**Background**

Inspection contractors look at dam faces, quay walls, tanks and ship hulls under water. Two people carry the kit to the site, work from the bank or a small boat, and repair it themselves between jobs. They need a tethered underwater inspection vehicle (ROV) with a shore-power unit that can be left off, a hand-wound tether reel and a hand controller.

**Goals**

- Be rated for 100 m depth, with a 100 m tether.
- Move along and turn about every axis, and hold any attitude in front of a wall.
- Send live 4K video to a tablet, with at least 5,000 lm of light.
- Run 1.5 hours on its own battery, or all day from the mains.
- Hold its place in a 1 m/s current.
- Carry a tool of 0.5 kg.
- Stop all propellers when the link is lost or the pilot switches off.
- Let a thruster be changed on site without opening the dry electronics.

**Constraints**

- Ready to dive with shore power fitted, the vehicle passes a round 450 mm opening and is at most 500 mm long, leads included.
- The whole kit weighs at most 13 kg.
- The vehicle hovers level in fresh water, with or without the shore-power unit, and does not sink in the sea.
- It may be hauled in by its tether with 300 N. The reel's handle bears 100 N.
- Tools bolt on with two M4 screws, 60 mm apart.
- Mains is 100 to 240 V, through an earthed CEE 7/7 plug.
- The controller holds the operator's tablet, 166 × 102 × 7 mm, and others 160 to 180 mm long.
- The vehicle meets IP68 and works in fresh and salt water. What stays ashore bears spray.
- Volume is 1,500 kits a year. It is a middle-priced professional product: purchase price matters, and so do repair time and spare parts.

## Design

**What 100 m and a wall ask for**

At 100 m the water presses with 1.0 MPa, and I design for 1.5. Holding any attitude means six controlled motions and little natural righting. A tether that can be hauled with 300 N must not pull on its plug.

Four fixed thrusters, two along and two upright, give surge, yaw, heave and one tilt, but no sideways motion. Eight would add two drives to maintain and no new motion. I take six. The middle pair points ahead. The front pair leans 30° inboard and the rear pair 30° outboard. When both canted pairs are driven port against starboard in the same sense, their sideways parts cancel and the vehicle rolls. With one pair reversed, it moves sideways. The middle pair takes out the yaw that either leaves. At 25 N each, that gives 50 N ahead, 4 × 25 × cos 30° = 87 N down and at most 4 × 25 × sin 30° = 50 N sideways. Up and sideways the real thrust is lower, since propellers then run astern, and a sideways move must also be kept from rolling.

**A small dry tube in a wet hull**

The vehicle weighs about 4.6 kg, so it must displace 4.6 litres. One sealed hull of that volume would be an oval of about 240 × 118 mm. At 1.5 MPa its wall would bend with about 1.5 × (120² − 59²) / 4 = 4,100 N mm per millimetre, or 245 MPa in a 10 mm wall. That is the yield of 6061, and far too heavy.

So the electronics go into a round 6061-T6 tube, 84 mm outside and 198 long. Its wall is 2 mm at the seals, where the hoop stress is 1.5 × 42 / 2 = 32 MPa, and 2.5 mm between them. Even at 2 mm throughout it would buckle only at about 2.6 × 69,000 × (2 / 84)^2.5 / (198 / 84) = 6.7 MPa. Two O-rings seal each end. The closures are turned from solid, which avoids the pores of a casting. The 4 mm window sees at most about 0.75 × 1.5 × (22 / 4)² = 34 MPa, within reach of toughened glass.

Everything round the tube floods. The shells are 2.5 mm PC-ABS, moulded, since 1,500 a year pays for tools and the shape is free. Rigid closed-cell foam fills the room between, and two flat stainless rods lie on the keel's floor. I estimate that the centre of buoyancy lies 5 mm above the centre of mass, which rights the vehicle with 5.5 × 9.81 × 0.005 = 0.27 N m. The thrusters can overcome that, but 1 mm of trim error tilts the vehicle by 11°. Each rod's bed therefore has 10 mm of spare length, so that tank tests of the first vehicles can set where the rods are glued. Both rods moved 10 mm aft correct only 0.28 × 10 / 4.6 = 0.6 mm; the rest must come from the foam.

**Thrusters that may fill with water**

A sealed motor would need a shaft seal against 1 MPa, six times over, and each would wear. I use flooded outrunners with potted windings, and the propeller sits directly on the shaft. At 450 rpm/V the torque is 0.021 N m per ampere, so the rated 0.12 N m takes 5.7 A. The 0.22 N m peak takes about 10.4 A against the bridge's 11. All six together are limited to 36 A, below the pack's 50 A fuse.

The 66 mm propeller is moulded in glass-filled nylon and clears its duct by just over 1 mm. Left and right hands are paired, so their torques cancel. Two stainless 684 bearings carry each shaft. They run wet and are wear parts. When they are pressed in, no force may cross the balls: one bearing goes on the bare shaft first, and a stepped sleeve then drives shaft and outer ring home together.

Each duct sits in a curved seat of the shell, held by three M3 screws. Its lead ends in a push-on plug at the tube's rear closure, so a thruster comes off with the tube shut.

**Power down a thin cable**

Nine 21700 cells give 10.8 V × 14.4 Ah = 156 Wh, or 104 W for 1.5 hours. The lamps take 50 W of that and the electronics about 10.

Charging from shore takes 12 A at 12.6 V. Even cores of 0.5 mm² have about 7 Ω over 200 m there and back, so 12 A would drop over 80 V. I send 400 V instead, where 150 W is under 0.4 A. An isolated supply with an earth-fault trip sits on the reel. The converter rides in a removable capsule, 57 mm across, on the vehicle's back. A built-in converter would be carried on every dive, and its heat would go into the battery's tube. The capsule drops over two blocks and is held by two screws and a thumb screw.

The tether loops round the cast aluminium tail fin before it reaches its plug. At 300 N the fin tips about its foot's aft edge and loads the forward M4 screw with about 190 N, or 4 MPa under its washer, on top of up to 15 from tightening. Six collars between the shells share the pull.

**Reel and controller**

On a 150 mm core, 202 wide, fifty turns lie side by side. Four layers hold 24 + 25 + 27 + 28 = 104 m and end about 10 mm below the flange's rim. A sealed slip ring keeps the vehicle live while the drum turns; unplugging to wind would be cheaper, but would leave it adrift. The side plates are moulded, and extruded bars join them at the corners. Wave washers give the drag.

The controller has two sticks and two finger wheels for the six motions. A lock switch, a lost link or a hung program ends the signal that keeps the motor drivers supplied. The power switch also removes the wake voltage from the tether, which needs no program.

**Building it and opening it again**

The boards are wired before the battery slides in, and the battery plug goes on last, at the tube's mouth. The hull is tested by vacuum, then laid into the lower shell. The upper shell arrives with its four thrusters and stands on a prop 150 mm above while their plugs are pushed on; the slack lies in loops. Twelve screws from below close the shells.

**Check against the brief**

- Depth: to be tested under pressure; the tube and the window hold by calculation. Tether length: met; four neat layers hold it, and 10 mm of flange is left for uneven winding.
- Six motions: met in layout, attitude holding to be tested. The 25 N per thruster is an estimate.
- Video: the camera gives 4K; the picture over the full tether is to be tested. Light: 6,000 lm installed; whether the lamps stay cool in their narrow cups is to be tested.
- 1.5 hours: to be tested. The battery leaves about 44 W for thrust. All-day running: 150 W covers a mean load of 104 W and the pack carries the peaks, but the supply's heat is to be tested. Steady full thrust ahead misses both: two motors take 2 × 5.7 × 10.8 = 123 W, and 183 W with lamps and electronics. If the buyer needs that for long, the battery, converter and supply must grow.
- Current: missed with a long tether across the flow. With the capsule, 1 m/s gives up to 0.5 × 1,000 × 0.331 × 0.192 = 32 N on the vehicle. Ten metres of tether across the stream add 24 N, so the 50 N ahead run out at about 7 m. All 100 m would take 32 + 240 = 272 N, far beyond thrusters of this size. At 7 m the drag is already 32 + 17 = 49 N, and the 50 N are an estimate, so the thrust must be measured in a 1 m/s stream. A stream along a wall meets the vehicle's side with up to 0.5 × 1,000 × 0.383 × 0.192 = 37 N, against less than 50 N sideways. Question to the buyer: may the tether be led from upstream, with no more across the flow than that thrust allows, 7 m at best?
- Tool: the M4 pitch is met; carrying 0.5 kg is to be tested. The inserts lie about 27 mm ahead of the estimated centre of mass, so a heavy tool needs its own float or steady thrust.
- Stopping: to be tested.
- Thruster change: met, but the shells must come apart, and for the front and middle pairs the taped top foam must be peeled off.
- Opening: met. The vehicle is 331 × 192 mm with its capsule, 382 across the diagonal. Length: met, about 450 mm with leads.
- Mass: 11.9 kg as a budget, to be weighed. It allows the reel 5.7 kg, but the pieces drawn come to about 6.2, so expect 12.4 kg.
- Trim: to be tested without the capsule, and missed with it until its foam is sized. The capsule displaces roughly 0.75 litres, so it must come in below the 0.9 kg I allow it. At 0.9 kg it would sink the vehicle, so whatever it weighs above 0.75 kg must be carried by foam on the capsule. Once neutral in fresh water, it floats in the sea.
- Hauling at 300 N: to be tested on a pair of shells; the fin's seat holds by calculation.
- Handle at 100 N: to be tested; the guide rods hold by calculation, the core only for a short time. The handle pulls the tether with up to 73 N. A 6 mm guide rod would then reach about 280 MPa if the tether turns square over its middle, which only cold-drawn bar bears. The rods are therefore 8 mm thick, for 280 × (6 / 8)³ = 118 MPa. A PVC core with a 3 mm wall would buckle if all four layers were wound above about 27 N. Its wall is therefore 6 mm, for about 27 × 2^2.5 = 153 N, twice the pull. PVC left wound creeps to about half its stiffness, which uses that up; if the core sags in warm storage, it must become aluminium. Together they cost about 0.5 kg.
- Mains: met; the supply takes 100 to 240 V, through an earthed CEE 7/7 plug. Tablet: met, about 150 to 200 mm long.
- IP68 for the vehicle, its life in salt water, and spray for the rest: to be tested.
- Cost: not costed; price, spares and repair time must be worked out before release.

**Next steps**

The model that follows does not have the capsule's foam yet. Besides the tests above, release of the reel waits for step 1, of the capsule for step 2 and of the vehicle for step 3.

1. Wind all four layers with 100 N on the reel's handle, and store the drum warm.
2. Weigh a capsule under water and size its foam.
3. Measure the thrust ahead and sideways in a 1 m/s stream and get the buyer's answer on the current.

design.py (build123d, millimetres) builds the pieces and their assembly, and ends with product, the parts list, where each made piece names the folder of its shop programs. Its other words: bodies: what moves as one, the first standing still; joins: how the copies of a body hold; joints: a tree, each at 0 in the pose drawn; holds_by: the pair that keeps a setting, or hand, or load; stops: copies that meet at the end of a range; springs: their two ends; cables: drawn only; order: each copy with the way it comes from, and how far; show: about six seconds of the product at work; in_place: wound, tied or threaded where it sits; yearly: how many are made in a year; spec: the ratings, loads, sizes and flows of such a product; drives: what moves each axis; tools: tool points with their payload; balances: it walks, flies, swims or balances. Part 1 of 5:

FILE: design.py
"""Six-thruster inspection ROV with its shore-power capsule, tether reel and hand controller."""

import math
from bisect import bisect
from functools import cache
from itertools import accumulate

from build123d import *


# The vehicle is drawn with X to port, Y aft from the camera window and Z up from the shells' seam.
SIDES = (1, -1)
M3_CLEAR, M4_CLEAR = 3.4, 4.5
BASE = (Align.CENTER, Align.CENTER, Align.MIN)

# Hull rows: y, half width, belly, back, fullness above and below, height of the widest line, spine's share of the width, spine's rise
HULL_ROWS = [(-8, 18, -20, -2, 2.4, 2.4, -11, 0.3, 0), (-3, 35, -30, 8, 2.4, 2.4, -10, 0.35, 0), (5, 49, -38, 16, 2.3, 2.4, -8, 0.38, 0), (20, 67, -47, 24, 2, 2.4, -3, 0.38, 0),
             (38, 81, -54, 31, 1.9, 2.4, 0, 0.38, 0.5), (80, 102, -61, 44, 1.8, 2.4, 0, 0.33, 1.5), (120, 114, -64, 51, 1.8, 2.4, 0, 0.31, 2), (170, 120, -64, 54, 1.8, 2.4, 0, 0.3, 2),
             (220, 117, -62, 52, 1.8, 2.4, 0, 0.29, 2), (270, 102, -57, 45, 1.8, 2.4, 0, 0.28, 1.5), (308, 83, -46, 37, 1.9, 2.3, 0, 0.28, 1), (342, 58, -32, 26, 2, 2.2, 0, 0.3, 0),
             (362, 36, -21, 17, 2, 2.1, 0, 0.3, 0), (375, 16, -12, 12, 2, 2, 0, 0.3, 0)]
# The lamp pods are the tips of a flat wing that lies through the fore body: y, half width, underside, top
WING_ROWS = [(14, 40, -14, 6), (26, 66, -21, 13), (38, 94, -27, 20), (50, 114, -31, 24), (63, 123, -33, 27), (85, 130, -34, 30), (120, 128, -33, 32), (155, 100, -26, 24)]
WING_FULL, WING_MID = 3, -1
KEEL = -min(r[2] for r in HULL_ROWS)
TAIL = HULL_ROWS[-1][0]
WALL = 2.5
SEAM = 0.15  # each shell stops this short of the other
NOSE_SPLIT, NOSE_SPLIT_R = 38, 330  # the nose's seam, an arc in plan

# Thrusters: the middle of the duct's rim on the dome's side, for the port one
FRONT_AT, MIDDLE_AT, REAR_AT = (133, 122, -7), (111, 201, 42), (75, 318, -32)
CANT = 30
MIDDLE_FOOT = 60  # the middle ducts stand on the hull this far below the level
DUCT_R, DUCT_L = 38.5, 43
SCOOP_R = DUCT_R + 0.02
SCOOP_AHEAD, SCOOP_ASTERN = 36, 42  # rounded ends of the middle scoops
# A scoop's wall goes on past the seam as a curved saddle under its duct: half width at the seam and at the tip, the tip's height, and its span across
SADDLES = {"front": (31, 20, -24, 70, 112), "rear": (24, 8, 15, 40, 62)}
LEAD_NOTCH = (3, -13.5)  # half width and end of the front saddle's notch, in which the lead is laid
PLUG_HOLE, PLUG_HOLE_Z = 15, 7.5  # a lead's plug passes the other scoops here
FRONT_OPENING = (130, 30, 41)  # in the lower shell: centre, half sizes
REAR_OPENING = [(100, 277), (85, 281), (73, 290), (63, 303), (57, 318), (55, 330), (55, 338), (60, 348)]  # in the upper shell
STRUT_Z, LEAD_Z = 4.5, 10.8
DUCT_SCREWS = [(0, 26), (26, 15.5), (-26, 15.5)]  # degrees round the duct, and height along it

# Shell screws, driven from below: x, y, height at which the bosses meet
SHELL_SCREWS = [(56, 58, 8), (78, 168, 14), (66, 270, 10), (34, 303, 10), (20, 352, 0)]
POD_SCREW = (117, 73, 0)  # one more in a well under each lamp pod
BOSS_D, PILOT, CLEAR = 6.2, 2.4, 3.2  # for 2.9 tapping screws
PIN_DRAFT = 0.6
GUSSET_T, GUSSET_SPREAD = 1.3, 20  # fore and aft of the upper bosses that take the tether's pull
WELL_D, WELL_WALL, WELL_FLOOR = 6.4, 1.6, 2.5
COLLAR_H, COLLAR_LEAD = 2, 10  # a collar on a well leads the other shell's boss in and centres it: height, degrees
EAR_T, EAR_W = 2.5, 10  # the nose's ears lie between the foremost bosses

# Dry hull
AXIS_Z = -11
TUBE_D, TUBE_BORE, TUBE_Y0, TUBE_Y1 = 84, 80, 68, 266
LOCK_IN = 5  # the closures' screws, from the tube's ends
LUG_X, LUG_DROP, LUG_T = 53, 23, 2
LUG_Y = (TUBE_Y0 + LOCK_IN, TUBE_Y1 - LOCK_IN)
RIB_Y, RIB_T, RIB_HALF = (105, 167, 229), 1.5, 13
CARD_Y, CARD_D = 54, 23
PORT_Y, PORT_SEAT, PORT_HOLE, PORT_WELL = 304, -41, 12.2, 21
SOCKET_D, SOCKET_FLATS = 12, 10.6
FIN_AT, FIN_SLOPE, FIN_FOOT = (0, 329, 31), 19, (8, 18.5)  # the fin's flat seat and its half sizes
FIN_SCREWS, FIN_SEAT_T = (-6, 7), 4
MOUNT_Y, MOUNT_Z, MOUNT, MOUNT_PITCH = (112, 250), 52, (20, 22, 15), 14  # two blocks stay on the back, and the capsule's rail drops over them
PAD_D, PAD_T = 10, 3.5  # each block stands on two seats
TOOL_Y, TOOL_INSERT, TOOL_BOSS = (120, 180), (5, 6), (9.5, 8.5)  # a tool is screwed to two M4 inserts in the keel
VENT_D, VENT_PITCH, VENT_Y, VENT_ROWS = 2.5, 6, 272, (5, 4, 5, 4, 3)
DRAIN_Y, DRAIN = (136, 198), (24, 3)

# Nose
WINDOW_W, WINDOW_H, WINDOW_FLARE, BEZEL_Y = 54, 26, 15, 1
LAMP_X, LAMP_Z, LAMP_Y, LAMP_BACK = 93.5, -3, 53, 75
LAMP_CUP_R, CUP_WALL = 16.25, 1.6
LAMP_MOUTH = (18, 1.5, 20.5, 19.5)  # y, shift inboard, half width, half height
LAMP_SCREW_R, LAMP_SOCKET_R, LAMP_SOCKET_L = 9.5, 6.5, 6
SLOT_COUNT, SLOT_PITCH, SLOT_W, SLOT_H, SLOT_Z = 7, 7, 3, 8, -36.5

# Thruster, along Z from the duct's rim on the dome's side
STRUTS = (0, 120, 240)
DUCT_RIM_R, DUCT_CROWN = 37.4, 210
DUCT_LIP_R, DUCT_MOUTH, DUCT_THROAT_R, DUCT_THROAT_Z = 35.7, (34.5, 2), 34.15, 33
DUCT_SEAT_R, STRUT_GROOVE = 35.3, 4.6  # the struts slide into three grooves and stop on their ends
DUCT_FLAT = 37.2  # under the heads of the struts' screws
GUARD_SCREW_R, LEDGE_D, GUARD_Z, GUARD_T = 31.5, 5.6, 37.5, 2
GUARD_RIB = (6.5, 4)  # height of a cone's strut at its root and beside its screw
SMALL_PILOT, SMALL_CLEAR = 1.8, 2.4  # for 2.2 tapping screws
POD_R, DOME_R, DOME_Z, POD_TOP, POD_WALL = 17.2, 16.8, -16, 13, 2.4
STRUT_W, STRUT_H = 4.4, 8
FLANGE_D, FLANGE_Z, FLANGE_SCREW_Z = 30.3, 5, 9  # the motor's base
STEM_D, STEM_END, STATOR_SEAT = 12, -14, 2.5
FLUSH_D, FLUSH_R = 3, 10  # water that has cooled the winding leaves through the base
BEARING_D, BEARING_W, BEARING_TOP, LIP_D = 9, 4, 12, 7.6  # 684 bearings, each on its own shoulder; both rings are pressed, and so they have the wide clearance
BEARING_SEAT = BEARING_D - 0.01
STATOR_D, STATOR_L = 22.6, 16
LEAD_R, LEAD_SLOT, ROOT_D, ELBOW_D = 9.6, 5, 4.6, 4.8  # the lead's potted root lies in an open slot of the base, and its elbow keys the base to the pod
BELL_D, BELL_BORE, BELL_TOP, HUB_D, SET_SCREW_Z = 27.8, 23.2, 1.5, 12, -20
SHAFT_D, SHAFT_END, SHAFT_TIP, SHAFT_THREAD = 4, -23, 37, 8
FLAT_X, FLAT_L, SET_SCREW_L = 1.6, 5.5, 4  # the flat under the rotor's set screw
CLIP_GROOVE_D, CLIP_GROOVE_W, PIN_D, PIN_L, PIN_Z = 3.2, 0.65, 1.5, 8, 17.5
PROP_HUB_R, PROP_Z0, PROP_Z1, PROP_WALL, PROP_BOSS_D = 15.5, 14, 31, 2, 8.4
BLADES, PROP_PITCH, BLADE_Z = 3, 56, 23
# Blade rows: degrees from the blade's middle, tip radius, height at the root and at the tip
BLADE_ROWS = [(-39, 25, 1.3, 1.1), (-26, 31, 2.1, 1.2), (-13, 32.8, 2.6, 1.3), (0, 33, 2.8, 1.4), (13, 32.8, 2.6, 1.3), (26, 31, 2.1, 1.2), (39, 25, 1.3, 1.1)]
CONE_Z0, CONE_TIP, CONE_ARC, CONE_WALL = 32, 68, 37, 1.8
CONE_NUT_ROOM = 12  # a plug of foam fills each cone, but for this room round the propeller's nut

# Closures: Z runs into the tube from the shoulder
TUBE_WALL = 2.5
SPIGOT_L, SPIGOT_PLAY, SEAL_CORD, GROOVE_W, GROOVE_DEEP = 18, 0.05, 2, 2.7, 1.5
GROOVES_Z = (8.6, 13)
MOUTH_STEP, RAMP_L = 0.6, 1.65  # a tube is wider where its screws pass, so that the O-rings slide over no hole
SNOUT_W, SNOUT_H, SNOUT_R, SNOUT_L, SNOUT_Y = 64, 30, 9, 19, 7
CAMERA_Y, CAMERA_BORE, LENS_D, CAMERA_SCREW_X = 32, 56, 14, 17
COMPASS, COMPASS_UP = (16, 10, 3), 22  # on the front closure's floor, above the camera and far from the pack and its leads
FRONT_BORES = ((62, 0), (70, 9))  # the front closure's bore widens at these depths
# The closure is milled out to a thin cone: each step's diameter and depth. Lands stay behind its screws and its card port
FRONT_STEPS, SCREW_LAND, CARD_LAND, STEP_CORNER = ((72, -20), (66, -30), (62, CAMERA_Y - TUBE_Y0)), 31.5, 27.5, 11
LENS_POCKET, WINDOW_SEAL = (40, 16, 16), (45, 20)
FACE_CORD, FACE_GROOVE = 1.5, (2, 1.15)
GLASS, APERTURE, BEZEL_SCREWS, BEZEL_HOLE = (50, 25, 4), (45, 20, 2.5), (29, 5), (2.4, 4.2, 2.2)
GLASS_SEAT = (GLASS[0] + 0.4, GLASS[1] + 0.4, 3.2)
CARD_SEAT, CARD_THREAD, CARD_NECK, CARD_BRIM = 35, 16, 8, 26  # M16 x 1: a microSD card passes
REAR_BORE, REAR_FLOOR, REAR_FACE, REAR_FACE_R = 62, -3, -11, 37
PORT_RING, PORT_COUNT, PORT_MIDDLE = 24, 10, 7.3
GLAND_D, GLAND_L, GLAND_LONG, GLAND_COLLAR, GLAND_HEX, GLAND_TOP = 8, 8, 10, 13.4, 10, 6  # M8 x 1 penetrators; the thicker wall is of plastic
BACK_NUT, NUT_ROOM = (10, 3), 4  # a fitting in a plain hole is this much longer than its wall, for a nut: across flats, height
KEY_PIN, KEY_REACH, KEY_EAR = (2.5, 2.5), 8.7, 4.5  # a pin under an ear of a socket's collar stands in a blind hole: it aims the socket's key and keeps it from turning
SOCKET_HEX, NOSE_D, NOSE_TOP, BEAD = 4.5, 9, 10, 0.4  # a lead's rubber plug is pushed on over a bead on its socket's nose, and seals there
PLUG_D, PLUG_CUFF, BOOT_D, BOOT_Z, BOOT_L, PLUG_L = 12, 6.6, 7, 14.5, 15, 22  # the plug's cuff, and an angled or a straight boot
VALVE_TOP = 12
LUG_W, LUG_TOP, LUG_END = 10, 5, 58
TOOL_THREAD, TOOL_NOSE, TOOL_FLANGE, TOOL_NECK = 14, 8, 20, 9  # M14 x 1 on the tool port
SPANNER_PITCH, SPANNER_PIN = 14, 2.5  # one pin spanner turns both caps

# Battery, tray and boards, about the dry hull's axis
CELL_D, CELL_L, CELL_PITCH, CELL_TOP = 21.2, 70.5, 21.3, -3
PACK_L, CRADLE_T, CRADLE_D, CRADLE_L, CRADLE_WALL = 146, 2, 78.6, 12, 1.6
SPACER = (6, 3.2, 10)  # the pack stands off the rear closure: it trims the vehicle and leaves the leads room to bend
PACK_Y1 = TUBE_Y1 - SPIGOT_L - SPACER[2] - CRADLE_T
PACK_Y0 = PACK_Y1 - PACK_L
CRADLE_SCREW, CRADLE_WINDOW = (28, 20.2), (44, 22)
TRAY_Z, TRAY_T, TRAY_W, TRAY_SCREW_X, STANDOFF_L = 8, 2, 75, 34.5, 6  # the tray's screws stand clear of the boards
TRAY_SLOT = (178, 100, 12)  # under the boards' wire pads, which are soldered through it before the pack goes in: y, length, width
BRIDGE_PAD, BRIDGE_PAD_AT = (20, 64, STANDOFF_L - TRAY_T + 0.5), (16.5, 193)  # under each row of bridges, half a millimetre thicker than its gap
FLANK_X, FLANK_L, FLANK_END, FLANK_RELIEF = 38.2, 116, -6, 2  # the tray's flanks are bent down beside the tube's wall
FLANK_PAD, PACK_PAD = (10, 110, 1.5), (10, 110, 0.8)  # lead the heat of the bridges and the cells through the tray to the tube
BOARD_T, BOARD_W, BOARD_INSET = 1.6, 64, 4
DRIVE_Y, DRIVE_L, MAIN_Y, MAIN_L = 185, 96, 113.5, 45
VEHICLE_MODEM, VEHICLE_MODEM_Z = (44, 26, 9), -3
# XT60I, keyed by two cut corners: the pack's socket looks forward through the cradle, and the plug's wires leave it upward
PACK_PLUG, PACK_NOSE, PACK_SOCKET_L, PACK_PLUG_Z, PACK_WIRES = (16, 8.2, 16), (13.6, 6.2, 7), 3, -22.5, 12.5

# Lamps: Z runs forward from the back of the body
LAMP_D, LAMP_L, LAMP_FLOOR, LAMP_BORE, LAMP_THREAD = 30, 19.5, 8, 22, 6.5  # M30 x 1
LAMP_GLASS_D, LAMP_GLASS_T, LAMP_RING_D, LAMP_RING_L, LAMP_APERTURE = 25, 3, 32.4, 7.5, 23
LED_T, LED_NOTCH, LED_WIRE, LED_WIRES_X = 1.5, (5.7, 7.2), 1.2, (6.4, 7.7, 9)  # the socket's wires rise through a notch in the LED's board, from this radius and so wide

# Fin: sections of the stem above its seat (height, rake, half thickness, half chord), and the wing's half sizes
FIN_ROWS = [(0, 0, *FIN_FOOT), (10, 2.5, 5.8, 13.5), (21, 5, 4.8, 11), (32, 7, 4.5, 10)]
FIN_WING, FIN_WING_AT = (58, 16, 5), (0, 7, 32.5)

# Buoyancy foam and ballast: plans of the port half
FOAM_GAP, FOAM_FLOOR, KEEL_FOAM_TOP, SCOOP_GAP, SCREW_ROOM = 0.1, -11.8, -12.8, 0.5, 9
# The three big foams are bonded to their own shell on small lands, and stand clear of the rest of it, of the dry hull and of each other
SHELL_PLAY, HULL_PLAY, LAND_D, TOP_LANDS, KEEL_LANDS = 0.5, 1, 16, [(20, 135), (20, 225)], [(66, 135), (42, 225), (72, 200)]
TOP_FOAM_PLAN = [(26, 62), (26, 44), (49, 44), (49, 66), (63.5, 66), (63.5, 49), (73, 49), (73, 80), (95, 80), (95, 108), (114, 166), (114, 190), (111, 222), (97, 274), (74, 274), (74, 263), (52, 263), (52, 270)]
CABLE_WAY, CABLE_WAY_TOP = [(56, 40), (56, 77), (105, 77), (105, 151), (64, 151), (64, 168), (93, 168), (93, 225), (61, 225), (61, 280)], -8  # in the top foam's floor
LAMP_WAYS = [(95, 90, 4, 32, 40), (68, 107, -1, 58, 11), (47, 119, -3.5, 16, 28)]  # round a lamp's plug, and over the front lead's loop: x, y, height, width, length
LEAD_WAYS = [(97, 121, -27, 48, 52), (82, 88, -20, 36, 24)]  # under a front lead and its loop
FOAM_STEP, LEAD_HOLE = (98, 162, 18), (85, 209, 22)  # the hole passes a middle thruster's lead with its plug
KEEL_FOAM_PLAN = [(30, 81), (95, 81), (95, 148), (100, 166), (125, 166), (125, 274), (74, 274), (74, 263), (61, 263), (61, 253), (30, 253)]
# The nose foam seen from aft, where it passes under the nose's ears; its ends; the gap over the closure's cone; its lands on the fairing, x and z, and their diameter
NOSE_FOAM_SECTION, NOSE_FOAM_Y, NOSE_FOAM_GAP, NOSE_LANDS, NOSE_LAND_D = [(70, FOAM_FLOOR), (70, 4), (49.5, 4), (49.5, 40)], (5, 43), 40, [(56, -4), (32, 13)], 10
TAIL_FOAM_PLAN, TAIL_FOAM_FLOOR = [(25, 280), (25, 271), (59, 271), (59, 287), (46, 300), (46, 342), (25, 363), (11, 363), (11, 308)], 1.5
REAR_LEAD_WAY, BEVEL_ROOM = (0, 310, 12.5, 130, 27), (305, 42, -50)  # in the tail foam's floor: x, y, height, width, length; a cone's aft end, its diameter there and its length
SHUT_OFF = 3.5  # draft of a room that runs out through a foam's side
PLUG_ROOM, VENT_ROOM = (44, 312, 19.5), (32, 301, 33)  # in the tail foam: width, aft end, height
STERN_FOAM_PLAN, STERN_FOAM_TOP = [(14, 318), (14, 297), (27, 297), (27, 311), (48, 311), (48, 346), (27, 346), (13, 344), (13, 360)], -7.5
BALLAST_SECTION, BALLAST_L, BALLAST_AT, BALLAST_CANT, BALLAST_SPARE = (35, 8), 72, (36, 104, -53), 8, 10  # each bed has spare length aft, for trimming

# Shore-power capsule on the vehicle's back
CAPSULE_Z, CAPSULE_D, CAPSULE_Y0, CAPSULE_Y1 = 99, 57, 84, 290
CAPSULE_BORE, CAPSULE_WALL, CAPSULE_SPIGOT, CAPSULE_GROOVE, CAPSULE_LOCK = 53.5, 2, 15, 10, 6
CAPSULE_NOSE, CAPSULE_TAIL = 26, 9  # straight lengths of the two domes
CAPSULE_HOLLOW, CAPSULE_FLAT, CAPSULE_GLAND_X = 36, 15, 7.5
NOSE_FLOOR, NOSE_RECESSES, TAIL_RECESSES = -44, [(42, -40, -34.5), (48, -34.5, -28.5), (50, -21.5, -2), (48, -2, 2.5)], [(42, -22.5, -17.5), (48, -17.5, -10.5), (48, -3.5, 2.5)]
CAPSULE_PLUGS = (25, 7)  # screws that blank the blind mounting holes, from each dome's shoulder
CAPSULE_SCREWS = (30, 150, 270)
CONVERTER_Y, CONVERTER_L = 116, 86  # 188 cm3 of potted converter at 1.75 g/cm3; its place along the tube levels the vehicle
RAIL_W, RAIL_TOP, RAIL_WALL = 24, 72, 2
RAIL_LOCK_Z, RAIL_KNOB = 64, (10, 9, 8)  # two screws and a thumb screw hold the rail on its blocks
RAIL_FOOT = [(78, 44), (120, 51.5), (170, 54.5), (220, 52.5), (270, 45.5), (292, 41.5)]  # follows the back

# Reel: drawn about the drum's centre, X along the axle; round pieces have Z along it, outward
REEL_AT = (-356, 108)
REEL_W, REEL_D, REEL_H, REEL_CUT = 246, 216, 228, 37
PLATE_DEEP, PLATE_EDGE, PLATE_WALL, PLATE_MOUTH = 20, 10, 3, 8
REEL_HUB_D, REEL_HUB_L, JOURNAL_D, BUSH_D, BUSH_FLANGE = 40, 11, 30, 34, 2
WAVE_D, WAVE_BORE, WAVE_T, WAVE_HIGH = 39.6, 33.2, 0.5, 1.9  # a wave washer, 3.55 high when free, presses with 70 N at each end of the drum
BAR_W, BAR_T, BAR_PORT, BAR_PORT_DEEP = 40, 3, 9, 7.5
ROD_D, ROD_Y, ROD_Z = 8, 100, (50, 71)
DRUM_W, DRUM_R, DRUM_T, CORE_D, CORE_WALL = 202, 101, 3, 150, 6
TIE_D, TIE_R, AXLE_FLANGE_D, AXLE_FLANGE_T, AXLE_BORE = 8, 24.5, 58, 4.1, 14
COIL_R, TETHER_D = 93, 4
DISC_D, DISC_T, DISC_WALL, DISC_GAP, DISC_SCREW_R = 174, 10, 3, 1.5, 10.5
DISC_STEP = (1.5, 4.5)  # round its face: width, depth
KNOB_R, KNOB_ANGLE, KNOB_L, KNOB_PIN = 56, 19, 48.5, 40
KNOB_WASHER, KNOB_WELL = (18, 6.4, 1.6), 17  # ISO 7093 M6 under the shoulder, and a ribbed well round the nut
SLIP_SCREW_R, SLIP_FLANGE_D, SLIP_ROTOR_D = 24, 56, 12.5
SLIP_PIN_R, SLIP_PIN_D, SLIP_PIN_HOLE = 10.5, 2.5, 3.5  # the slip ring's rotor floats in the axle, which only pushes its drive pin round
SLIP_BODY, SLIP_OUTLET, SLIP_ROTOR_IN = (26, 24), (8, 19, 20), 12  # the sealed housing; its potted outlet's diameter, height and reach; the rotor's end, inside the plate's face
DRUM_DRAIN_D, DRUM_DRAIN_R, DRUM_DRAINS = 6, 62.5, 8  # in each flange, just inside the core
CORE_HOLE_X, TETHER_STOP = -41, (9, 10)  # the tether enters the core here, and a sleeve on it bears on the wall
SUPPLY_W, SUPPLY_H, SUPPLY_R, SUPPLY_L, SUPPLY_WALL, SUPPLY_AT = 240, 60, 26, 120, 3.2, (-15, -16)
SUPPLY_SCREWS = [(38, 25), (90, 25), (114, 13)]  # in each quarter of a lid
SUPPLY_FEET, SUPPLY_GLANDS, LID_T = (62, 40), (-26, 2, 30), 2
SUPPLY_END, EARTH_Z, TERMINAL = 6, 39, (8, 1.6, 14, 4.2)  # end walls for the glands' threads; the earth stud, and its ring terminal's palm, reach and barrel
SUPPLY_LAND = 26  # a flat panel along each end wall; the fittings seal on one
GASKET_T, GASKET_OPENING, GASKET_HOLE, SQUEEZE = 2, (218, 42, 17), 3.2, 0.8  # flat seals are drawn down to this share of their thickness
FITTING_SEAL, SCREW_SEAL = (17, 12, 1.5), (9, 4, 1)  # rubber washers under the fittings, and round the screws that pierce the case
TOOTHED_M3, TOOTHED_M4 = (6, 3.2, 0.4), (8, 4.3, 0.5)  # DIN 6798 washers bite through the anodising
CORD_D, CONNECTOR_L = 6.5, 50  # the mains cord and its moulded connector
# M12 power coupling, S-coded: the inlet has the outer thread and the pins, the cord the ring and the sleeves
INLET_STEM, INLET_FLANGE, INLET_TOP, INLET_BORE, INLET_PINS, INLET_KEY, INLET_NUT = 11, (18, 3), 13, 8.5, (1.5, 2.6), 10.5, (14, 2.5)
ELBOW = (10, 24)  # the gland of the slip ring's lead turns down at this height, and reaches so far
WALL_PLUG, WALL_PINS, WALL_PLUG_AT = (37, 18, 52), (4.8, 19, 19), (-430, 290)  # CEE 7/7: body, its straight and whole length; the pins, their length and pitch; it lies behind the reel
POWER_UNIT_W, UNIT_FOOT, MODEM = 190, 6, (12, 22, 26)
HEAT_BAR, HEAT_BARS_X, HEAT_PAD = (40, 66, UNIT_FOOT), (-64, 0, 64), 1  # three bars and gap pads lead the power unit's 18.5 W from its baseplate into the case's floor
BRACKET_W, BRACKET_T, BRACKET_LEG, BRACKET_SCREW_X, BRACKET_R = 150, 2, 42, 59, 4

# Controller: Y from the ends of the grips, Z up from the seam; it lies on its grips and its belly
HANDSET_AT, HANDSET_TILT = (-306, -236, 16), 16.2
# Rows: y, half width, underside, top
HANDSET_ROWS = [(30, 26, -5, 7), (36, 44, -13, 15), (50, 56, -24, 20), (70, 62, -35, 22), (90, 62, -42, 21), (101, 56, -37, 17), (107, 44, -25, 9)]
# Rows: y, inner side, outer side, underside, top
GRIP_ROWS = [(-10, 33, 62, -15, 15), (15, 27, 67, -19, 18), (45, 24, 70, -21, 17), (75, 28, 70, -19, 14), (96, 36, 56, -10, 7)]
GRIP_END_X, GRIP_SLANT, HANDSET_WALL = 47, 18, 2.2
BAND_Y, BAND_W, BAND_H = 92, 3, 0.4  # a raised band runs round the far end
LIP, LIP_H, LAP, LAP_PLAY = 0.9, 1.6, 1.15, 0.1  # the bottom's lip stands behind the top's outer lap all round
HANDSET_DRAIN, HANDSET_DRAINS = 2, [(8, 86), (47, 8)]  # what gets in past a key runs out at the belly or a grip
HANDSET_SCREWS = [(47, 18), (15, 50), (44, 88)]  # the last two also clamp the board
HANDSET_BOARD, HANDSET_BOARD_Y, HANDSET_BOARD_Z, BOARD_NOTCH = (98, 62), 72, -1, (18, 12)
STICK_X, STICK_Y, GIMBAL, STICK_BALL, STICK_L, STICK_TILT = 37, 66, (25, 23, 18), 14, 26, 20
GIMBAL_FLANGE, GIMBAL_SEAT, GIMBAL_SEAL, GIMBAL_SQUEEZE = (2.2, 1.5), 10.2, 2, 0.7  # a sponge gasket lies on a gimbal's flange, under a collar of the top: the flange's width and thickness, its height, the gasket, what is left of it
BUTTONS, BUTTON, LOCK_AT, LOCK = [(-7, 46.5), (7, 46.5), (0, 59)], (8, 4), (0, 74), (12, 7)
TACT = (6, 3.5, 3.5, 13)  # a tact switch: body, its height, plunger, height in all
TACT_FOOT, TACT_FOOT_Z, KEY_TRAVEL = (4.8, 1), 2, 0.25  # the plunger's foot is captive under the switch's cover
KEY_TOP, KEY_SKIRT, KEY_FLOOR, KEY_GRIP = 20.7, 6, 1.2, 3
SLIDE, SLIDE_LEVER, SLIDE_TRAVEL, SLIDE_LEGS = (8.6, 4.4, 4.5), (2, 1.5, 4), 2, (4.1, 1.5)
SLIDER_FLANGE, SLIDER_Z, SLIDER_TOP = (16, 10, 1.5), 17.4, (21, 26)  # the slider's flange runs under the shell
TOGGLE_AT, TOGGLE_SEATS, TOGGLE_CASE, TOGGLE_BUSH, TOGGLE_LEVER, TOGGLE_LEAN = (-24, 89), (16.5, 19.5), (13.2, 7.9, 9.7), (6, 8), 10.5, 7  # the power switch
WHEEL_AT, WHEEL, WHEEL_BASE, WHEEL_TURN = (24, 99.5), (22, 5), (12, 7, 1.5), 30  # under the forefingers, for pitch and roll
POUCH, POUCH_Y, POUCH_TOP, LINK_SOCKET_L = (60, 28, 9), 70, -4, 8
RADIO, RADIO_AT, RADIO_SCREW_X = (44, 24), (0, 86, -26), 17.5
CHARGE_CAP, CHARGE_NECK = (20, 16, 0.8), (14, 8)  # the charging socket's cap in the end of the right grip
STEM_PAD, STEM_Y, STEM_Z, STEM_T, STEM_SCREWS, STEM_SEAT = (17, 17), 90, 22.5, 10, (-3.7, 3.7), 16.8

# Tablet clamp: X across, Y up the screen from its lower edge, Z out of the screen
TABLET, TABLET_SLOPE = (166, 102, 7), 48
STEM_HINGE, CLAMP_HINGE, HINGE_R = (103, 52), (6, -18), 5
FORK_X, M4_WASHER, JAW_WASHER = STEM_T / 2 + 3.42, (9, 4.3, 0.8), (12, 4.3, 1)  # ISO 7089 on both cheeks of the fork, ISO 7093 under the rods' heads
CLAMP_T, CLAMP_Y, JAW_T, JAW_TOP, JAW_PAD = 3, (16, 64), 10, 7, 2
FOOT_X, FOOT_W, FOOT_T, FOOT_Z, CROSS_BAR, JAW_PAD_SIZE = 30, 10, 4, (-21, 8), (-3, 11), (40, 10, 2)
CLAMP_END, JAW_START, JAW_TRAVEL, GUIDE_X, GUIDE_Y, GUIDE_Z, GUIDE_L = 27, 48, 36, (10, 24), (28, 52), -21, 100
SPRING_D, SPRING_WIRE, SPRING_FREE, SPRING_COILS = 7.5, 0.7, 88, 26

# Standard screws by diameter: head diameter and height, and the key across flats
BUTTON_HEADS = {2.5: (4.7, 1.4, 1.5), 3: (5.7, 1.65, 2), 4: (7.6, 2.2, 2.5)}  # ISO 7380
CAP_HEADS = {2: (3.8, 2, 1.5), 3: (5.5, 3, 2.5), 4: (7, 4, 3)}  # ISO 4762
PAN_HEADS = {2.2: (4.2, 1.83), 2.9: (5.5, 2.41)}  # tapping screws
SHOULDER_HEADS = {4: (7, 3, 3, 7), 8: (13, 5.5, 6, 11)}  # head diameter and height, thread and its length
LOCK_NUTS = {3: (5.5, 2.4, 4), 4: (7, 3.2, 5)}  # ISO 10511: across flats, height of the hexagon and in all
FLANGE_NUT = (6, 10, 6, 14.2, 1.1)  # DIN 6923: thread, across flats, height, the flange and its edge
LOOP_CLAMP, LOOP_LEG, LOOP_Y, LOOP_Z = (14, 7, 16), 3.6, 376, 45  # grips both legs of the tether's loop behind the fin

# Where the leads land on the boards, about each board's middle
MOTOR_PAD_X, MOTOR_PADS, PHASE_PITCH = 2.6, {"rear": 31, "middle": 6, "front": -19}, 7.9
BATTERY_PADS, DRIVE_LINK, POWER_LINK_X, CHARGE_PADS = (3.6, -42), (17, -42), (-15.5, -20.5), [(-4, 19), (1, 19)]
WIRE_HOLE = {0.75: 1.6, 1.5: 2.15, 2.5: 3}  # by the wire's section
MAIN_PLUGS = {"link": (DRIVE_LINK[0], 17), "port lamp": (26, 0), "starboard lamp": (-26, 0), "tether": (7, 19), "tool": (-20, -7), "depth": (20, -7), "cells": (4, -13),
              "camera": (-8, -19), "modem": (8, -19), "compass": (20, -14)}
PACK_LEAD_Z, PACK_PAIR_X = 15, 1.55  # the pack's two leads lie side by side, so that their fields cancel at the compass
LAMP_PLUG = (12, 3.5)  # the lamps' JST XH plugs lie flat and face aft: from the pins to the plug's end, and the wires' height
HANDSET_PLUGS = {"link": (12.4, 20.7), "switch": (-18, -2), "charge": (30, -27), "cell": (-36, 9), "radio": (-11, 16)}  # the last two hang under the board
THRUSTERS = [(which, s) for which in ("front", "middle", "rear") for s in SIDES]

# Cable ways, in the vehicle's frame
BEND = 3.1  # a cable bends to this many diameters
MOTOR_LEAD, MOTOR_CORES = 4.5, 3.3  # three thin-wall cores of 0.75 mm2, each 1.5 across: in their jacket, and bare of it in the dry hull
CHARGE_LEAD, CHARGE_CORES = 5.5, 4.2  # two such cores of 1.5 mm2, each 2 across, and a data pair
LEAD_D = 3  # lamps and tool: two cores of 0.35 mm2 and one of 0.14
LANES, LANE_Z = {"lamp": 47.5, "front": 51.7, "middle": 56.5}, -10.4  # beside the dry hull, between the foams
TURN_Z = {"front": -13.5, "middle": -7}  # behind the foams, one lead passes over the other
PORTS = {"rear": 1, "middle": 2, "front": 3, "lamp": 4}  # in the rear closure, on the port side
CHARGE_PORT, VALVE_PORT, TOOL_PORT, DEPTH_PORT = 0, 5, 10, 11
# Through the rear cradle's window: x, z, and the y at which a lead crosses over from its port
WINDOW_LANES = {"rear": (2.6, 15, 253.5), "middle": (6.4, 13.5, 249), "front": (10.6, 16.5, 254.5), "lamp": (18.8, 7.5, 259.5), "charge": (0, 18.5, 254), "tool": (-5, 8.5, 254), "depth": (5, 8.5, 254)}
FRONT_LOOP = (81, 82)  # a front lead runs forward to here before it turns into its lane
TURN_Y, RISE_Y = TUBE_Y1 - REAR_FACE + BOOT_Z, 222
BOARD_TOP = AXIS_Z + TRAY_Z + STANDOFF_L + BOARD_T


def sin(degrees):
    return math.sin(math.radians(degrees))


def cos(degrees):
    return math.cos(math.radians(degrees))


def tan(degrees):
    return math.tan(math.radians(degrees))


def polar(r, degrees):
    return r * cos(degrees), r * sin(degrees)


def mirrored(points):
    """Each place, and its twin on the other side of X = 0."""
    return [(s * p[0], *p[1:]) for p in points for s in SIDES]


def outline(points, plane=Plane.XY):
    """A face through points (u, v); a point (u, v, radius) is reached by an arc, clockwise if the radius is positive."""
    edges = []
    for a, b in zip(points, [*points[1:], points[0]]):
        p, q = Vector(*a[:2]), Vector(*b[:2])
        if len(b) == 3:
            half = (q - p).length / 2
            bulge = math.copysign(abs(b[2]) - math.sqrt(max(b[2] ** 2 - half**2, 0)), b[2])
            edges.append(Edge.make_three_point_arc(p, (p + q) / 2 + Vector(p.Y - q.Y, q.X - p.X).normalized() * bulge, q))
        elif (q - p).length > 1e-9:
            edges.append(Edge.make_line(p, q))
    return plane * Face(Wire(edges))


def half_section(points):
    """The half section of a round piece, from points (radius, z)."""
    return outline(points, Plane.XZ)


def pad(w, h, r, plane=Plane.XY):
    """A rectangle with round corners, about the plane's origin."""
    face = Face.make_rect(w, h)
    return plane * face.fillet_2d(r, face.vertices())


def block(x0, x1, y0, y1, z0, z1):
    return Solid.make_box(abs(x1 - x0), abs(y1 - y0), abs(z1 - z0), Plane((min(x0, x1), min(y0, y1), min(z0, z1))))


def peg(at, way, d, length, draft=0.0):
    """A round pin from a place along a direction, growing by its draft."""
    plane = Plane(origin=at, z_dir=way)
    return Solid.make_cone(d / 2, d / 2 + length * tan(draft), length, plane) if draft else Solid.make_cylinder(d / 2, length, plane)


def drilled(hole):
    """What a drill leaves: a hole {at, along, d, depth} to its full diameter's depth, with the drill's point. Threads are plain, at their major diameter."""
    r, major, deep = hole["d"] / 2, hole.get("tap", hole["d"]) / 2, hole["depth"]
    thread = [(major, -0.5), (major, hole["tap_depth"]), (r, hole["tap_depth"])] if "tap" in hole else [(r, -0.5)]
    return Plane(origin=hole["at"], z_dir=hole["along"]) * Solid.revolve(half_section([(0, -0.5), *thread, (r, deep), (0, deep + r / tan(59))]), 360, Axis.Z)


def hole(at, along, d, depth, **tapping):
    return {"at": tuple(at), "along": tuple(along), "d": d, "depth": depth, **tapping}


def radial(r, degrees, z, d, depth, **tapping):
    """A hole drilled toward the Z axis from radius r."""
    return hole((*polar(r, degrees), z), (*polar(-1, degrees), 0), d, depth, **tapping)


def seat(at, way):
    """The place of a screw or fitting whose head bears at a point and looks along a direction."""
    return Location(Plane(origin=at, z_dir=way))


def section(x, y0, y1, z0, z1, above, below, mid, spine, ridge, slope):
    """The outline across X at x: y0 to y1 wide at height mid, z0 to z1 high. above, below: 2 an ellipse, 3 full.
    Both halves lean in from mid by slope, the draft. A share of the width, spine, stands proud of the back by ridge."""
    y, half = (y0 + y1) / 2, (y1 - y0) / 2

    def curve(high, power, start, end, count):
        lean = min(slope * abs(high), 0.6 * half)
        turns = [start + (end - start) * k / 400 for k in range(401)]
        rise = [abs(sin(t)) ** (2 / power) if 0 < t < 180 else 0 for t in turns]
        fine = [Vector(x, y + (half - lean * r) * math.copysign(abs(cos(t)) ** (2 / power), cos(t)), mid + high * r) for t, r in zip(turns, rise)]
        if 0 < start and end < 180:
            fine = [p + Vector(0, 0, ridge * (1 - (k / 200 - 1) ** 4)) for k, p in enumerate(fine)]
        run = [0, *accumulate((b - a).length for a, b in zip(fine, fine[1:]))]
        spots = [(bisect(run, s := run[-1] * k / count) - 1, s) for k in range(1, count)]
        points = [fine[0], *(fine[i] + (fine[i + 1] - fine[i]) * ((s - run[i]) / (run[i + 1] - run[i])) for i, s in spots), fine[-1]]
        ways = [fine[1] - fine[0] if start else Vector(0, -lean, high), fine[-1] - fine[-2] if end < 180 else Vector(0, -lean, -high)]
        return Edge.make_spline(points, [w.normalized() * (run[-1] / count) for w in ways], parameters=list(range(count + 1)), scale=False)

    crease = math.degrees(math.acos(spine ** (above / 2)))
    spans = [(0, crease, 5), (crease, 180 - crease, 6), (180 - crease, 180, 5)] if spine else [(0, 180, 12)]
    return Wire([*(curve(z1 - ridge - mid, above, *span) for span in spans), curve(z0 - mid, below, 0, 180, 12)])


def even(rows, count):
    """Rows at even steps, on curves that pass through the given ones and never overshoot them."""
    steps = [math.hypot(b[0] - a[0], max(abs(v - u) for u, v in zip(a[1:5], b[1:5]))) for a, b in zip(rows, rows[1:])]
    rates = [[(v - u) / h for u, v in zip(a, b)] for a, b, h in zip(rows, rows[1:], steps)]
    slopes = [rates[0], *([2 * p * q / (p + q) if p * q > 0 else 0 for p, q in zip(a, b)] for a, b in zip(rates, rates[1:])), rates[-1]]
    out = []
    for i in range(count):
        s, k = i * sum(steps) / (count - 1), 0
        while k < len(steps) - 1 and s > steps[k]:
            s, k = s - steps[k], k + 1
        t, h = s / steps[k], steps[k]
        out.append([(1 + 2 * t) * (1 - t) ** 2 * a + t * (1 - t) ** 2 * h * p + t * t * (3 - 2 * t) * b + t * t * (t - 1) * h * q for a, b, p, q in zip(rows[k], rows[k + 1], slopes[k], slopes[k + 1])])
    return out


def body(rows, wall=0.0, count=20, draft=1.5):
    """A smooth solid along Y through rows (y, x0, x1, z0, z1, above, below, mid, spine, ridge); with wall, the room that far inside it."""
    rows = even([(r[0], -r[2], -r[1], *r[3:], 0, 0, 0)[:10] for r in rows], count)
    near = [(rows[max(k - 1, 0)], rows[min(k + 1, count - 1)]) for k in range(count)]
    slopes = [[(b[i] - a[i]) / (b[0] - a[0]) for i in range(1, 5)] for a, b in near]
    sections = []
    for r, slope in zip(rows, slopes):
        lean = sum(s * way for s, way in zip(slope, (-1, 1, -1, 1))) / 4
        shift = wall * lean / math.hypot(1, lean)
        sizes = [v + way * wall * math.hypot(1, s) + s * shift for v, s, way in zip(r[1:5], slope, (1, -1, 1, -1))]
        sections.append(Rot(0, 0, 90) * section(r[0] + shift, *sizes, *r[5:], tan(draft) * min(math.hypot(1, slope[1]), 4)))
    return Solid.make_loft(sections)


@cache
def main_body(wall=0.0):
    return body([(y, -w, w, *rest) for y, w, *rest in HULL_ROWS], wall, count=30)


@cache
def skin(wall=0.0):
    """The hull with its lamp pods, or the room a wall's thickness inside it."""
    wing = body([(y, -w, w, z0, z1, WING_FULL, WING_FULL, WING_MID) for y, w, z0, z1 in WING_ROWS], wall, count=14)
    whole = main_body(wall).fuse(wing)
    return whole & block(-200, 200, -20, TAIL - wall, -100, 100) if wall else whole


def thruster_place(which, side):
    """Z runs from the dome to the cone, X to where the duct is screwed to the hull."""
    at, x_dir, z_dir = {"front": (FRONT_AT, (-cos(CANT), 0, -sin(CANT)), (-sin(CANT), 0, cos(CANT))),
                        "middle": (MIDDLE_AT, (-cos(MIDDLE_FOOT), 0, -sin(MIDDLE_FOOT)), (0, 1, 0)),
                        "rear": (REAR_AT, (-cos(CANT), 0, sin(CANT)), (sin(CANT), 0, cos(CANT)))}[which]
    return Location(Plane(*[(side * v[0], *v[1:]) for v in (at, x_dir, z_dir)]))


def point(place, *at):
    return (place * Pos(*at)).position


def direction(place, *way):
    return point(place, *way) - place.position

def scoops(which, grow=0.0):
    """The hollows in which a pair of ducts lies."""
    r = SCOOP_R + grow
    if which == "middle":
        ends = [Edge.make_ellipse(r, SCOOP_AHEAD + grow, Plane.XZ, -90, 0), Edge.make_ellipse(r, SCOOP_ASTERN + grow, Plane.XZ, 0, 90).moved(Pos(0, 0, DUCT_L))]
        sides = [Edge.make_line((r, 0, 0), (r, 0, DUCT_L)), Edge.make_line((0, 0, -SCOOP_AHEAD - grow), (0, 0, DUCT_L + SCOOP_ASTERN + grow))]
        shape = Rot(0, 0, 180) * Solid.revolve(Face(Wire([*ends, *sides])), 360, Axis.Z)
    else:
        x, y = polar(r, 86)
        shape = Solid.extrude(outline([(x - 200, y + 200 / tan(86)), (x, y), (x, -y, r), (x - 200, -y - 200 / tan(86))], Plane.XY.offset(-60)), (0, 0, 180))
    return [thruster_place(which, s) * shape for s in SIDES]


def saddles(which, reach=0.0):
    """Where a scoop's wall goes on past the seam, narrowing to its tip."""
    (root, tip, z, x0, x1), (half, end) = SADDLES[which], LEAD_NOTCH
    y, seam = (FRONT_AT if which == "front" else REAR_AT)[1], -math.copysign(1, z)
    notch = [(y - half - 0.5, z), (y - half, end - half), (y + half, end - half, half), (y + half + 0.5, z)] * (which == "front")
    return [Solid.extrude(outline([(y - root, seam), (y - tip, z), *notch, (y + tip, z), (y + root, seam)], Plane.YZ.offset(s * x0)), (s * (x1 + reach - x0), 0, 0)) for s in SIDES]


def ahead_of_split(gap):
    return peg((0, NOSE_SPLIT + NOSE_SPLIT_R, -100), (0, 0, 1), 2 * (NOSE_SPLIT_R + gap), 200)


def duct_holes(*pairs):
    """Through a scoop's wall: the duct's three screws and, where the saddle has no notch, the way of the motor's lead and plug."""
    return [hole(point(p, *polar(SCOOP_R - 1.2, a), z), direction(p, *polar(1, a), 0), d, WALL + 2) for which in pairs for p in (thruster_place(which, s) for s in SIDES)
            for a, z, d in [*((a, z, M3_CLEAR) for a, z in DUCT_SCREWS), *[(0, PLUG_HOLE_Z, PLUG_HOLE)] * (which != "front")]]


def between_flats():
    """A socket's flats keep it from turning in its hole."""
    return block(-SOCKET_FLATS / 2 - 0.1, SOCKET_FLATS / 2 + 0.1, 0, 400, -60, 20)


def socket_hole():
    return peg((0, TAIL - 2 * WALL, 0), (0, 1, 0), SOCKET_D + 0.2, 3 * WALL) & between_flats()


def fin_place():
    return Pos(FIN_AT) * Rot(-FIN_SLOPE, 0, 0)


def fin_seat_holes():
    return [hole(point(fin_place(), 0, y, 0), direction(fin_place(), 0, 0, -1), M4_CLEAR, FIN_SEAT_T + 1) for y in FIN_SCREWS]


def fin_seat(depth, inset, rise):
    """The flat under the fin, or the one inside the shell, drawn straight up or down."""
    face = fin_place() * Pos(0, 0, -depth) * Face(Wire([Edge.make_ellipse(FIN_FOOT[0] - inset, FIN_FOOT[1] - inset)]))
    return Solid.extrude(face, (0, 0, rise))


def mount_seats():
    return [(0, y + s * MOUNT_PITCH / 2, MOUNT_Z) for y in MOUNT_Y for s in (-1, 1)]


def boss_ends():
    return mirrored([*SHELL_SCREWS, POD_SCREW])


def gussets():
    ends = lambda x, y, z: [Pos(x, y, z + 1 + h) * Wire.make_rect(GUSSET_T + 2 * h * tan(PIN_DRAFT), BOSS_D - 1 + 2 * h * tan(GUSSET_SPREAD)) for h in (0, 40)]
    return [Solid.make_loft(ends(*at), ruled=True) for at in mirrored(SHELL_SCREWS[1::2])]


@cache
def make_upper_shell(drill=True):
    with BuildPart() as room:
        add(skin(WALL))
        add(scoops("front", WALL) + scoops("middle", WALL), mode=Mode.SUBTRACT)
        add([peg((x, y, z), (0, 0, 1), BOSS_D, 50, PIN_DRAFT) for x, y, z in boss_ends()], mode=Mode.SUBTRACT)
        add(gussets(), mode=Mode.SUBTRACT)
        add([peg((x, y, z - 7), (0, 0, 1), PAD_D + 1, 20, 1) for x, y, z in mount_seats()], mode=Mode.SUBTRACT)
        add(fin_seat(FIN_SEAT_T, 1.5, 5), mode=Mode.SUBTRACT)
    with BuildPart() as shell:
        add(skin())
        add([fin_seat(0, 0, -4), *(peg(at, (0, 0, -1), PAD_D, 6.5, 2) for at in mount_seats())])  # flat seats of the fin and the rail's blocks
        add(scoops("front") + scoops("middle"), mode=Mode.SUBTRACT)
        add(room.part, mode=Mode.SUBTRACT)
        add(block(-200, 200, 0, 400, SEAM, 100).fuse(*saddles("front")) & ahead_of_split(-SEAM), mode=Mode.INTERSECT)
        for s in SIDES:  # openings for the rear ducts
            rim = Edge.make_spline([Vector(s * x, y, -1) for x, y in REAR_OPENING])
            back = Wire.make_polygon([rim @ 1, (s * 150, REAR_OPENING[-1][1], -1), (s * 150, REAR_OPENING[0][1], -1), rim @ 0], close=False)
            extrude(Face(Wire([rim, *back.edges()])), 60, dir=(0, 0, 1), mode=Mode.SUBTRACT)
        add([peg((x, y, z - 0.5), (0, 0, 1), PILOT, 40, -PIN_DRAFT) & skin(WALL) for x, y, z in boss_ends()], mode=Mode.SUBTRACT)
        add([peg((x, y, z - PAD_T), (0, 0, -1), PAD_D - 3.6, 10, 1) for x, y, z in mount_seats()], mode=Mode.SUBTRACT)
        add([peg((x, y, z - 5), (0, 0, 1), M3_CLEAR, 10) for x, y, z in mount_seats()], mode=Mode.SUBTRACT)
        add([peg(((i - (n - 1) / 2) * VENT_PITCH, VENT_Y + k * VENT_PITCH, 25), (0, 0, 1), VENT_D, 30) for k, n in enumerate(VENT_ROWS) for i in range(n)], mode=Mode.SUBTRACT)
        add(socket_hole(), mode=Mode.SUBTRACT)
        if drill:
            add([drilled(h) for h in duct_holes("front", "middle") + fin_seat_holes()], mode=Mode.SUBTRACT)
    return shell.part


def well_tops():
    """Where the lower shell's bosses end: the foremost pair leaves room for the nose's ears."""
    return [(x, y, z - EAR_T * (k < 2)) for k, (x, y, z) in enumerate(boss_ends())]


def collared():
    return well_tops()[2:8]


def collar_seats(places):
    return [peg(at, (0, 0, 1), BOSS_D + 0.2, COLLAR_H + 0.5, COLLAR_LEAD) for at in places]


def tool_seats():
    return [(0, y, -KEEL + 0.4) for y in TOOL_Y]


def lug_seats():
    return mirrored([(LUG_X, y, AXIS_Z - LUG_DROP) for y in LUG_Y])


@cache
def make_lower_shell(drill=True):
    with BuildPart() as room:
        add(skin(WALL))
        add(scoops("rear", WALL), mode=Mode.SUBTRACT)
        add([peg((x, y, z + COLLAR_H * ((x, y, z) in collared())), (0, 0, -1), WELL_D + 2 * WELL_WALL, 80, PIN_DRAFT) for x, y, z in well_tops()], mode=Mode.SUBTRACT)
        add([peg((x, y, z + TOOL_BOSS[1]), (0, 0, -1), TOOL_BOSS[0], 12, 1) for x, y, z in tool_seats()], mode=Mode.SUBTRACT)
        add([peg(at, (0, 0, -1), BOSS_D, 40, PIN_DRAFT) for at in lug_seats()], mode=Mode.SUBTRACT)
        add(peg((0, PORT_Y, PORT_SEAT + WALL), (0, 0, -1), PORT_WELL + 2 * WALL, 20, 1), mode=Mode.SUBTRACT)
        for y in RIB_Y:  # cradles of the dry hull
            rib = Solid.extrude(outline([(y - RIB_T / 2, -40), (y + RIB_T / 2, -40), (y + RIB_T / 2 + 0.3, -70), (y - RIB_T / 2 - 0.3, -70)], Plane.YZ.offset(-RIB_HALF)), (2 * RIB_HALF, 0, 0))
            add(rib - peg((0, 0, AXIS_Z), (0, 1, 0), TUBE_D + 0.2, 400), mode=Mode.SUBTRACT)
    with BuildPart() as shell:
        add(skin())
        add(scoops("rear"), mode=Mode.SUBTRACT)
        add(room.part, mode=Mode.SUBTRACT)
        wells = [peg((x, y, -1), (0, 0, 1), 12, z + COLLAR_H + 2) for x, y, z in well_tops() if z > 0]
        add(block(-200, 200, 0, 400, -100, -SEAM).fuse(*saddles("rear"), *wells) & ahead_of_split(-SEAM), mode=Mode.INTERSECT)
        with BuildSketch(Plane.XY.offset(1)):  # openings for the front ducts
            with Locations(*mirrored([(FRONT_OPENING[0], FRONT_AT[1])])):
                Ellipse(*FRONT_OPENING[1:])
        extrude(amount=-60, mode=Mode.SUBTRACT)
        add([peg((x, y, z - WELL_FLOOR), (0, 0, -1), WELL_D, 80, PIN_DRAFT) for x, y, z in well_tops()], mode=Mode.SUBTRACT)
        add([peg((x, y, z - 5), (0, 0, 1), CLEAR, 6) for x, y, z in well_tops()], mode=Mode.SUBTRACT)
        add(collar_seats(collared()), mode=Mode.SUBTRACT)
        add([peg((x, y, z - 2), (0, 0, 1), TOOL_INSERT[0], TOOL_INSERT[1] + 3) for x, y, z in tool_seats()], mode=Mode.SUBTRACT)
        add([peg((x, y, z + 0.5), (0, 0, -1), PILOT, 40, -PIN_DRAFT) & main_body(WALL) for x, y, z in lug_seats()], mode=Mode.SUBTRACT)
        add([peg((0, PORT_Y, PORT_SEAT), (0, 0, -1), PORT_WELL, 20, 1), peg((0, PORT_Y, PORT_SEAT - 1), (0, 0, 1), PORT_HOLE, 5) & between_flats()], mode=Mode.SUBTRACT)
        add(peg((0, CARD_Y, -45), (0, 0, -1), CARD_D + 1, 20, 1), mode=Mode.SUBTRACT)
        with BuildSketch(Plane.XY.offset(-55)):
            with Locations(*[(0, y + k * 2 * DRAIN[1]) for y in DRAIN_Y for k in (-1, 0, 1)]):
                SlotOverall(*DRAIN)
        extrude(amount=-15, mode=Mode.SUBTRACT)
        add(socket_hole(), mode=Mode.SUBTRACT)
        if drill:
            add([drilled(h) for h in duct_holes("rear")], mode=Mode.SUBTRACT)
    return shell.part


def lamp_recesses(grow=0.0):
    """Each lamp's flared recess and the cup behind it."""
    y, shift, a, b = LAMP_MOUTH
    out = []
    for s in SIDES:
        across = lambda x, y, a, b: Wire([Edge.make_ellipse(a + grow, b + grow, Plane((s * x, y, LAMP_Z), (-s, 0, 0), (0, -1, 0)))])
        mouth = Solid.make_loft([across(LAMP_X - shift, y, a, b), across(LAMP_X, LAMP_Y + 2, LAMP_CUP_R + 0.3, LAMP_CUP_R + 0.3)], ruled=True)
        out.append(mouth.fuse(peg((s * LAMP_X, LAMP_BACK + grow, LAMP_Z), (0, -1, 0), 2 * (LAMP_CUP_R + grow), LAMP_BACK - LAMP_Y + grow, 0.7)))
    return out


def window_recess(grow=0.0):
    deep, flare = 14, 2 * 14 * tan(WINDOW_FLARE)
    return Solid.make_loft([pad(WINDOW_W + 2 * grow + f, WINDOW_H + 2 * grow + f, 2 + grow + f / 2, Plane((0, y, AXIS_Z), (1, 0, 0), (0, -1, 0))).outer_wire() for y, f in ((BEZEL_Y - 0.2, 0), (BEZEL_Y - deep, flare))], ruled=True)


def ear_holes():
    return [hole((x, y, z), (0, 0, -1), CLEAR, EAR_T + 1) for x, y, z in mirrored(SHELL_SCREWS[:1])]


def lamp_screws():
    return [(s * LAMP_X, LAMP_BACK + CUP_WALL, LAMP_Z + k * LAMP_SCREW_R) for s in SIDES for k in (1, -1)]


@cache
def make_nose_fairing(drill=True):
    x, y, z = SHELL_SCREWS[0]
    ears = [Solid.make_loft([Wire.make_rect(EAR_W + more, EAR_T + more, Plane((s * x, at, z - EAR_T / 2), (1, 0, 0), (0, 1, 0))) for at in (0, y + 5) for more in [2 * (y - at) * tan(0.55)]], ruled=True) for s in SIDES]
    with BuildPart() as room:
        add(skin(WALL))
        add([*lamp_recesses(CUP_WALL), window_recess(CUP_WALL), *ears], mode=Mode.SUBTRACT)
    with BuildPart() as nose:
        add(skin())
        add(room.part, mode=Mode.SUBTRACT)
        behind = lamp_recesses(CUP_WALL + 0.1) + [block(s * (x - 6), s * (x + 6), 30, y + 6, z - 4, z + 1) for s in SIDES]
        add((block(-200, 200, -20, 100, -90, 90) - ahead_of_split(SEAM)).fuse(*behind), mode=Mode.INTERSECT)
        add([*lamp_recesses(), window_recess()], mode=Mode.SUBTRACT)
        extrude(pad(WINDOW_W, WINDOW_H, 2, Plane((0, BEZEL_Y - 0.2, AXIS_Z), (1, 0, 0), (0, 1, 0))), 2, mode=Mode.SUBTRACT)
        with BuildSketch(Plane((0, 22, SLOT_Z), (1, 0, 0), (0, -1, 0))):  # flooding slots under the window
            with GridLocations(SLOT_PITCH, 0, SLOT_COUNT, 1):
                SlotOverall(SLOT_H, SLOT_W, rotation=90)
        extrude(amount=30, mode=Mode.SUBTRACT)
        add([peg(at, (0, -1, 0), M3_CLEAR, 3) for at in lamp_screws()], mode=Mode.SUBTRACT)
        add([peg((s * (LAMP_X - LAMP_SOCKET_R), LAMP_BACK - 1, LAMP_Z), (0, 1, 0), GLAND_COLLAR + 1, 4) for s in SIDES], mode=Mode.SUBTRACT)
        if drill:
            add([drilled(h) for h in ear_holes()], mode=Mode.SUBTRACT)
    return nose.part


def duct_screw_holes():
    return [*(radial(DUCT_FLAT, a, STRUT_Z, SMALL_CLEAR, 3.5) for a in STRUTS), radial(DUCT_R, 0, LEAD_Z, LEAD_SLOT, 5), *(radial(DUCT_R, a, z, 4, 5) for a, z in DUCT_SCREWS)]


def make_duct(drill=True):
    inside = [(DUCT_LIP_R, 0), DUCT_MOUTH, (DUCT_THROAT_R, DUCT_THROAT_Z), (DUCT_LIP_R, DUCT_L)]
    stop = STRUT_Z + STRUT_H / 2
    groove = Solid.make_loft([Pos(DUCT_SEAT_R - 2, 0, z) * Wire.make_rect(4 + more, STRUT_GROOVE + 2 * more) for z, more in ((stop, -0.1), (-0.5, 0.15))], ruled=True)
    with BuildPart() as duct:
        revolve(half_section([(DUCT_RIM_R, 0, DUCT_CROWN), *inside, (DUCT_RIM_R, DUCT_L)]), Axis.Z)
        with BuildSketch(Plane.XY.offset(DUCT_THROAT_Z)):  # ledges for the cone's struts
            with PolarLocations(GUARD_SCREW_R, len(STRUTS)):
                Circle(LEDGE_D / 2)
                Rectangle(4, LEDGE_D - 1, align=(Align.MIN, Align.CENTER))
        extrude(amount=GUARD_Z - DUCT_THROAT_Z, taper=1)
        with Locations((0, 0, GUARD_Z)), PolarLocations(GUARD_SCREW_R, len(STRUTS)):
            Hole(SMALL_PILOT / 2)
        add([Rot(0, 0, a) * groove for a in STRUTS], mode=Mode.SUBTRACT)
        for a in STRUTS:  # flats for the screw heads
            flat = outline([(-2.4, -1), (-2.3, STRUT_Z), (2.3, STRUT_Z, 2.3), (2.4, -1)], Plane.YZ.offset(DUCT_FLAT))
            extrude(Rot(0, 0, a) * flat, 2, dir=(*polar(1, a), 0), mode=Mode.SUBTRACT)
        if drill:
            add([drilled(h) for h in duct_screw_holes()], mode=Mode.SUBTRACT)
    return duct.part


def pod_holes():
    return [*(radial(DUCT_SEAT_R - 0.06, a, STRUT_Z, SMALL_PILOT, 8.5) for a in STRUTS), *(radial(POD_R, a + 60, FLANGE_SCREW_Z, 2.7, 3) for a in STRUTS)]


def make_motor_pod(drill=True):
    inner = DOME_R - POD_WALL
    wall = [(0, DOME_Z - DOME_R), (DOME_R, DOME_Z, -DOME_R), (POD_R, STRUT_Z), (POD_R - 0.1, POD_TOP), (FLANGE_D / 2 + 0.22, POD_TOP), (FLANGE_D / 2 + 0.14, FLANGE_Z),
            (inner + 0.45, FLANGE_Z), (inner, DOME_Z), (0, DOME_Z - inner + 0.3, inner)]
    with BuildPart() as pod:
        for a in STRUTS:
            with BuildSketch(Plane((*polar(POD_R - 1, a), STRUT_Z), (*polar(1, a + 90), 0), (*polar(1, a), 0))):
                Ellipse(STRUT_W / 2, STRUT_H / 2)
            extrude(amount=DUCT_SEAT_R)
        Cylinder(DUCT_SEAT_R - 0.06, 40, mode=Mode.INTERSECT)
        revolve(Rot(0, 0, 30) * half_section(wall), Axis.Z)
        add(peg((0, 0, DOME_Z), (0, 0, -1), 2.5, 20), mode=Mode.SUBTRACT)  # floods the motor
        half = LEAD_SLOT / 2
        extrude(outline([(half + 0.1, POD_TOP + 1), (half, LEAD_Z), (-half, LEAD_Z, half), (-half - 0.1, POD_TOP + 1)], Plane.YZ.offset(inner)), 4, dir=(1, 0, 0), mode=Mode.SUBTRACT)  # notch for the lead's elbow
        if drill:
            add([drilled(h) for h in pod_holes()], mode=Mode.SUBTRACT)
    return pod.part
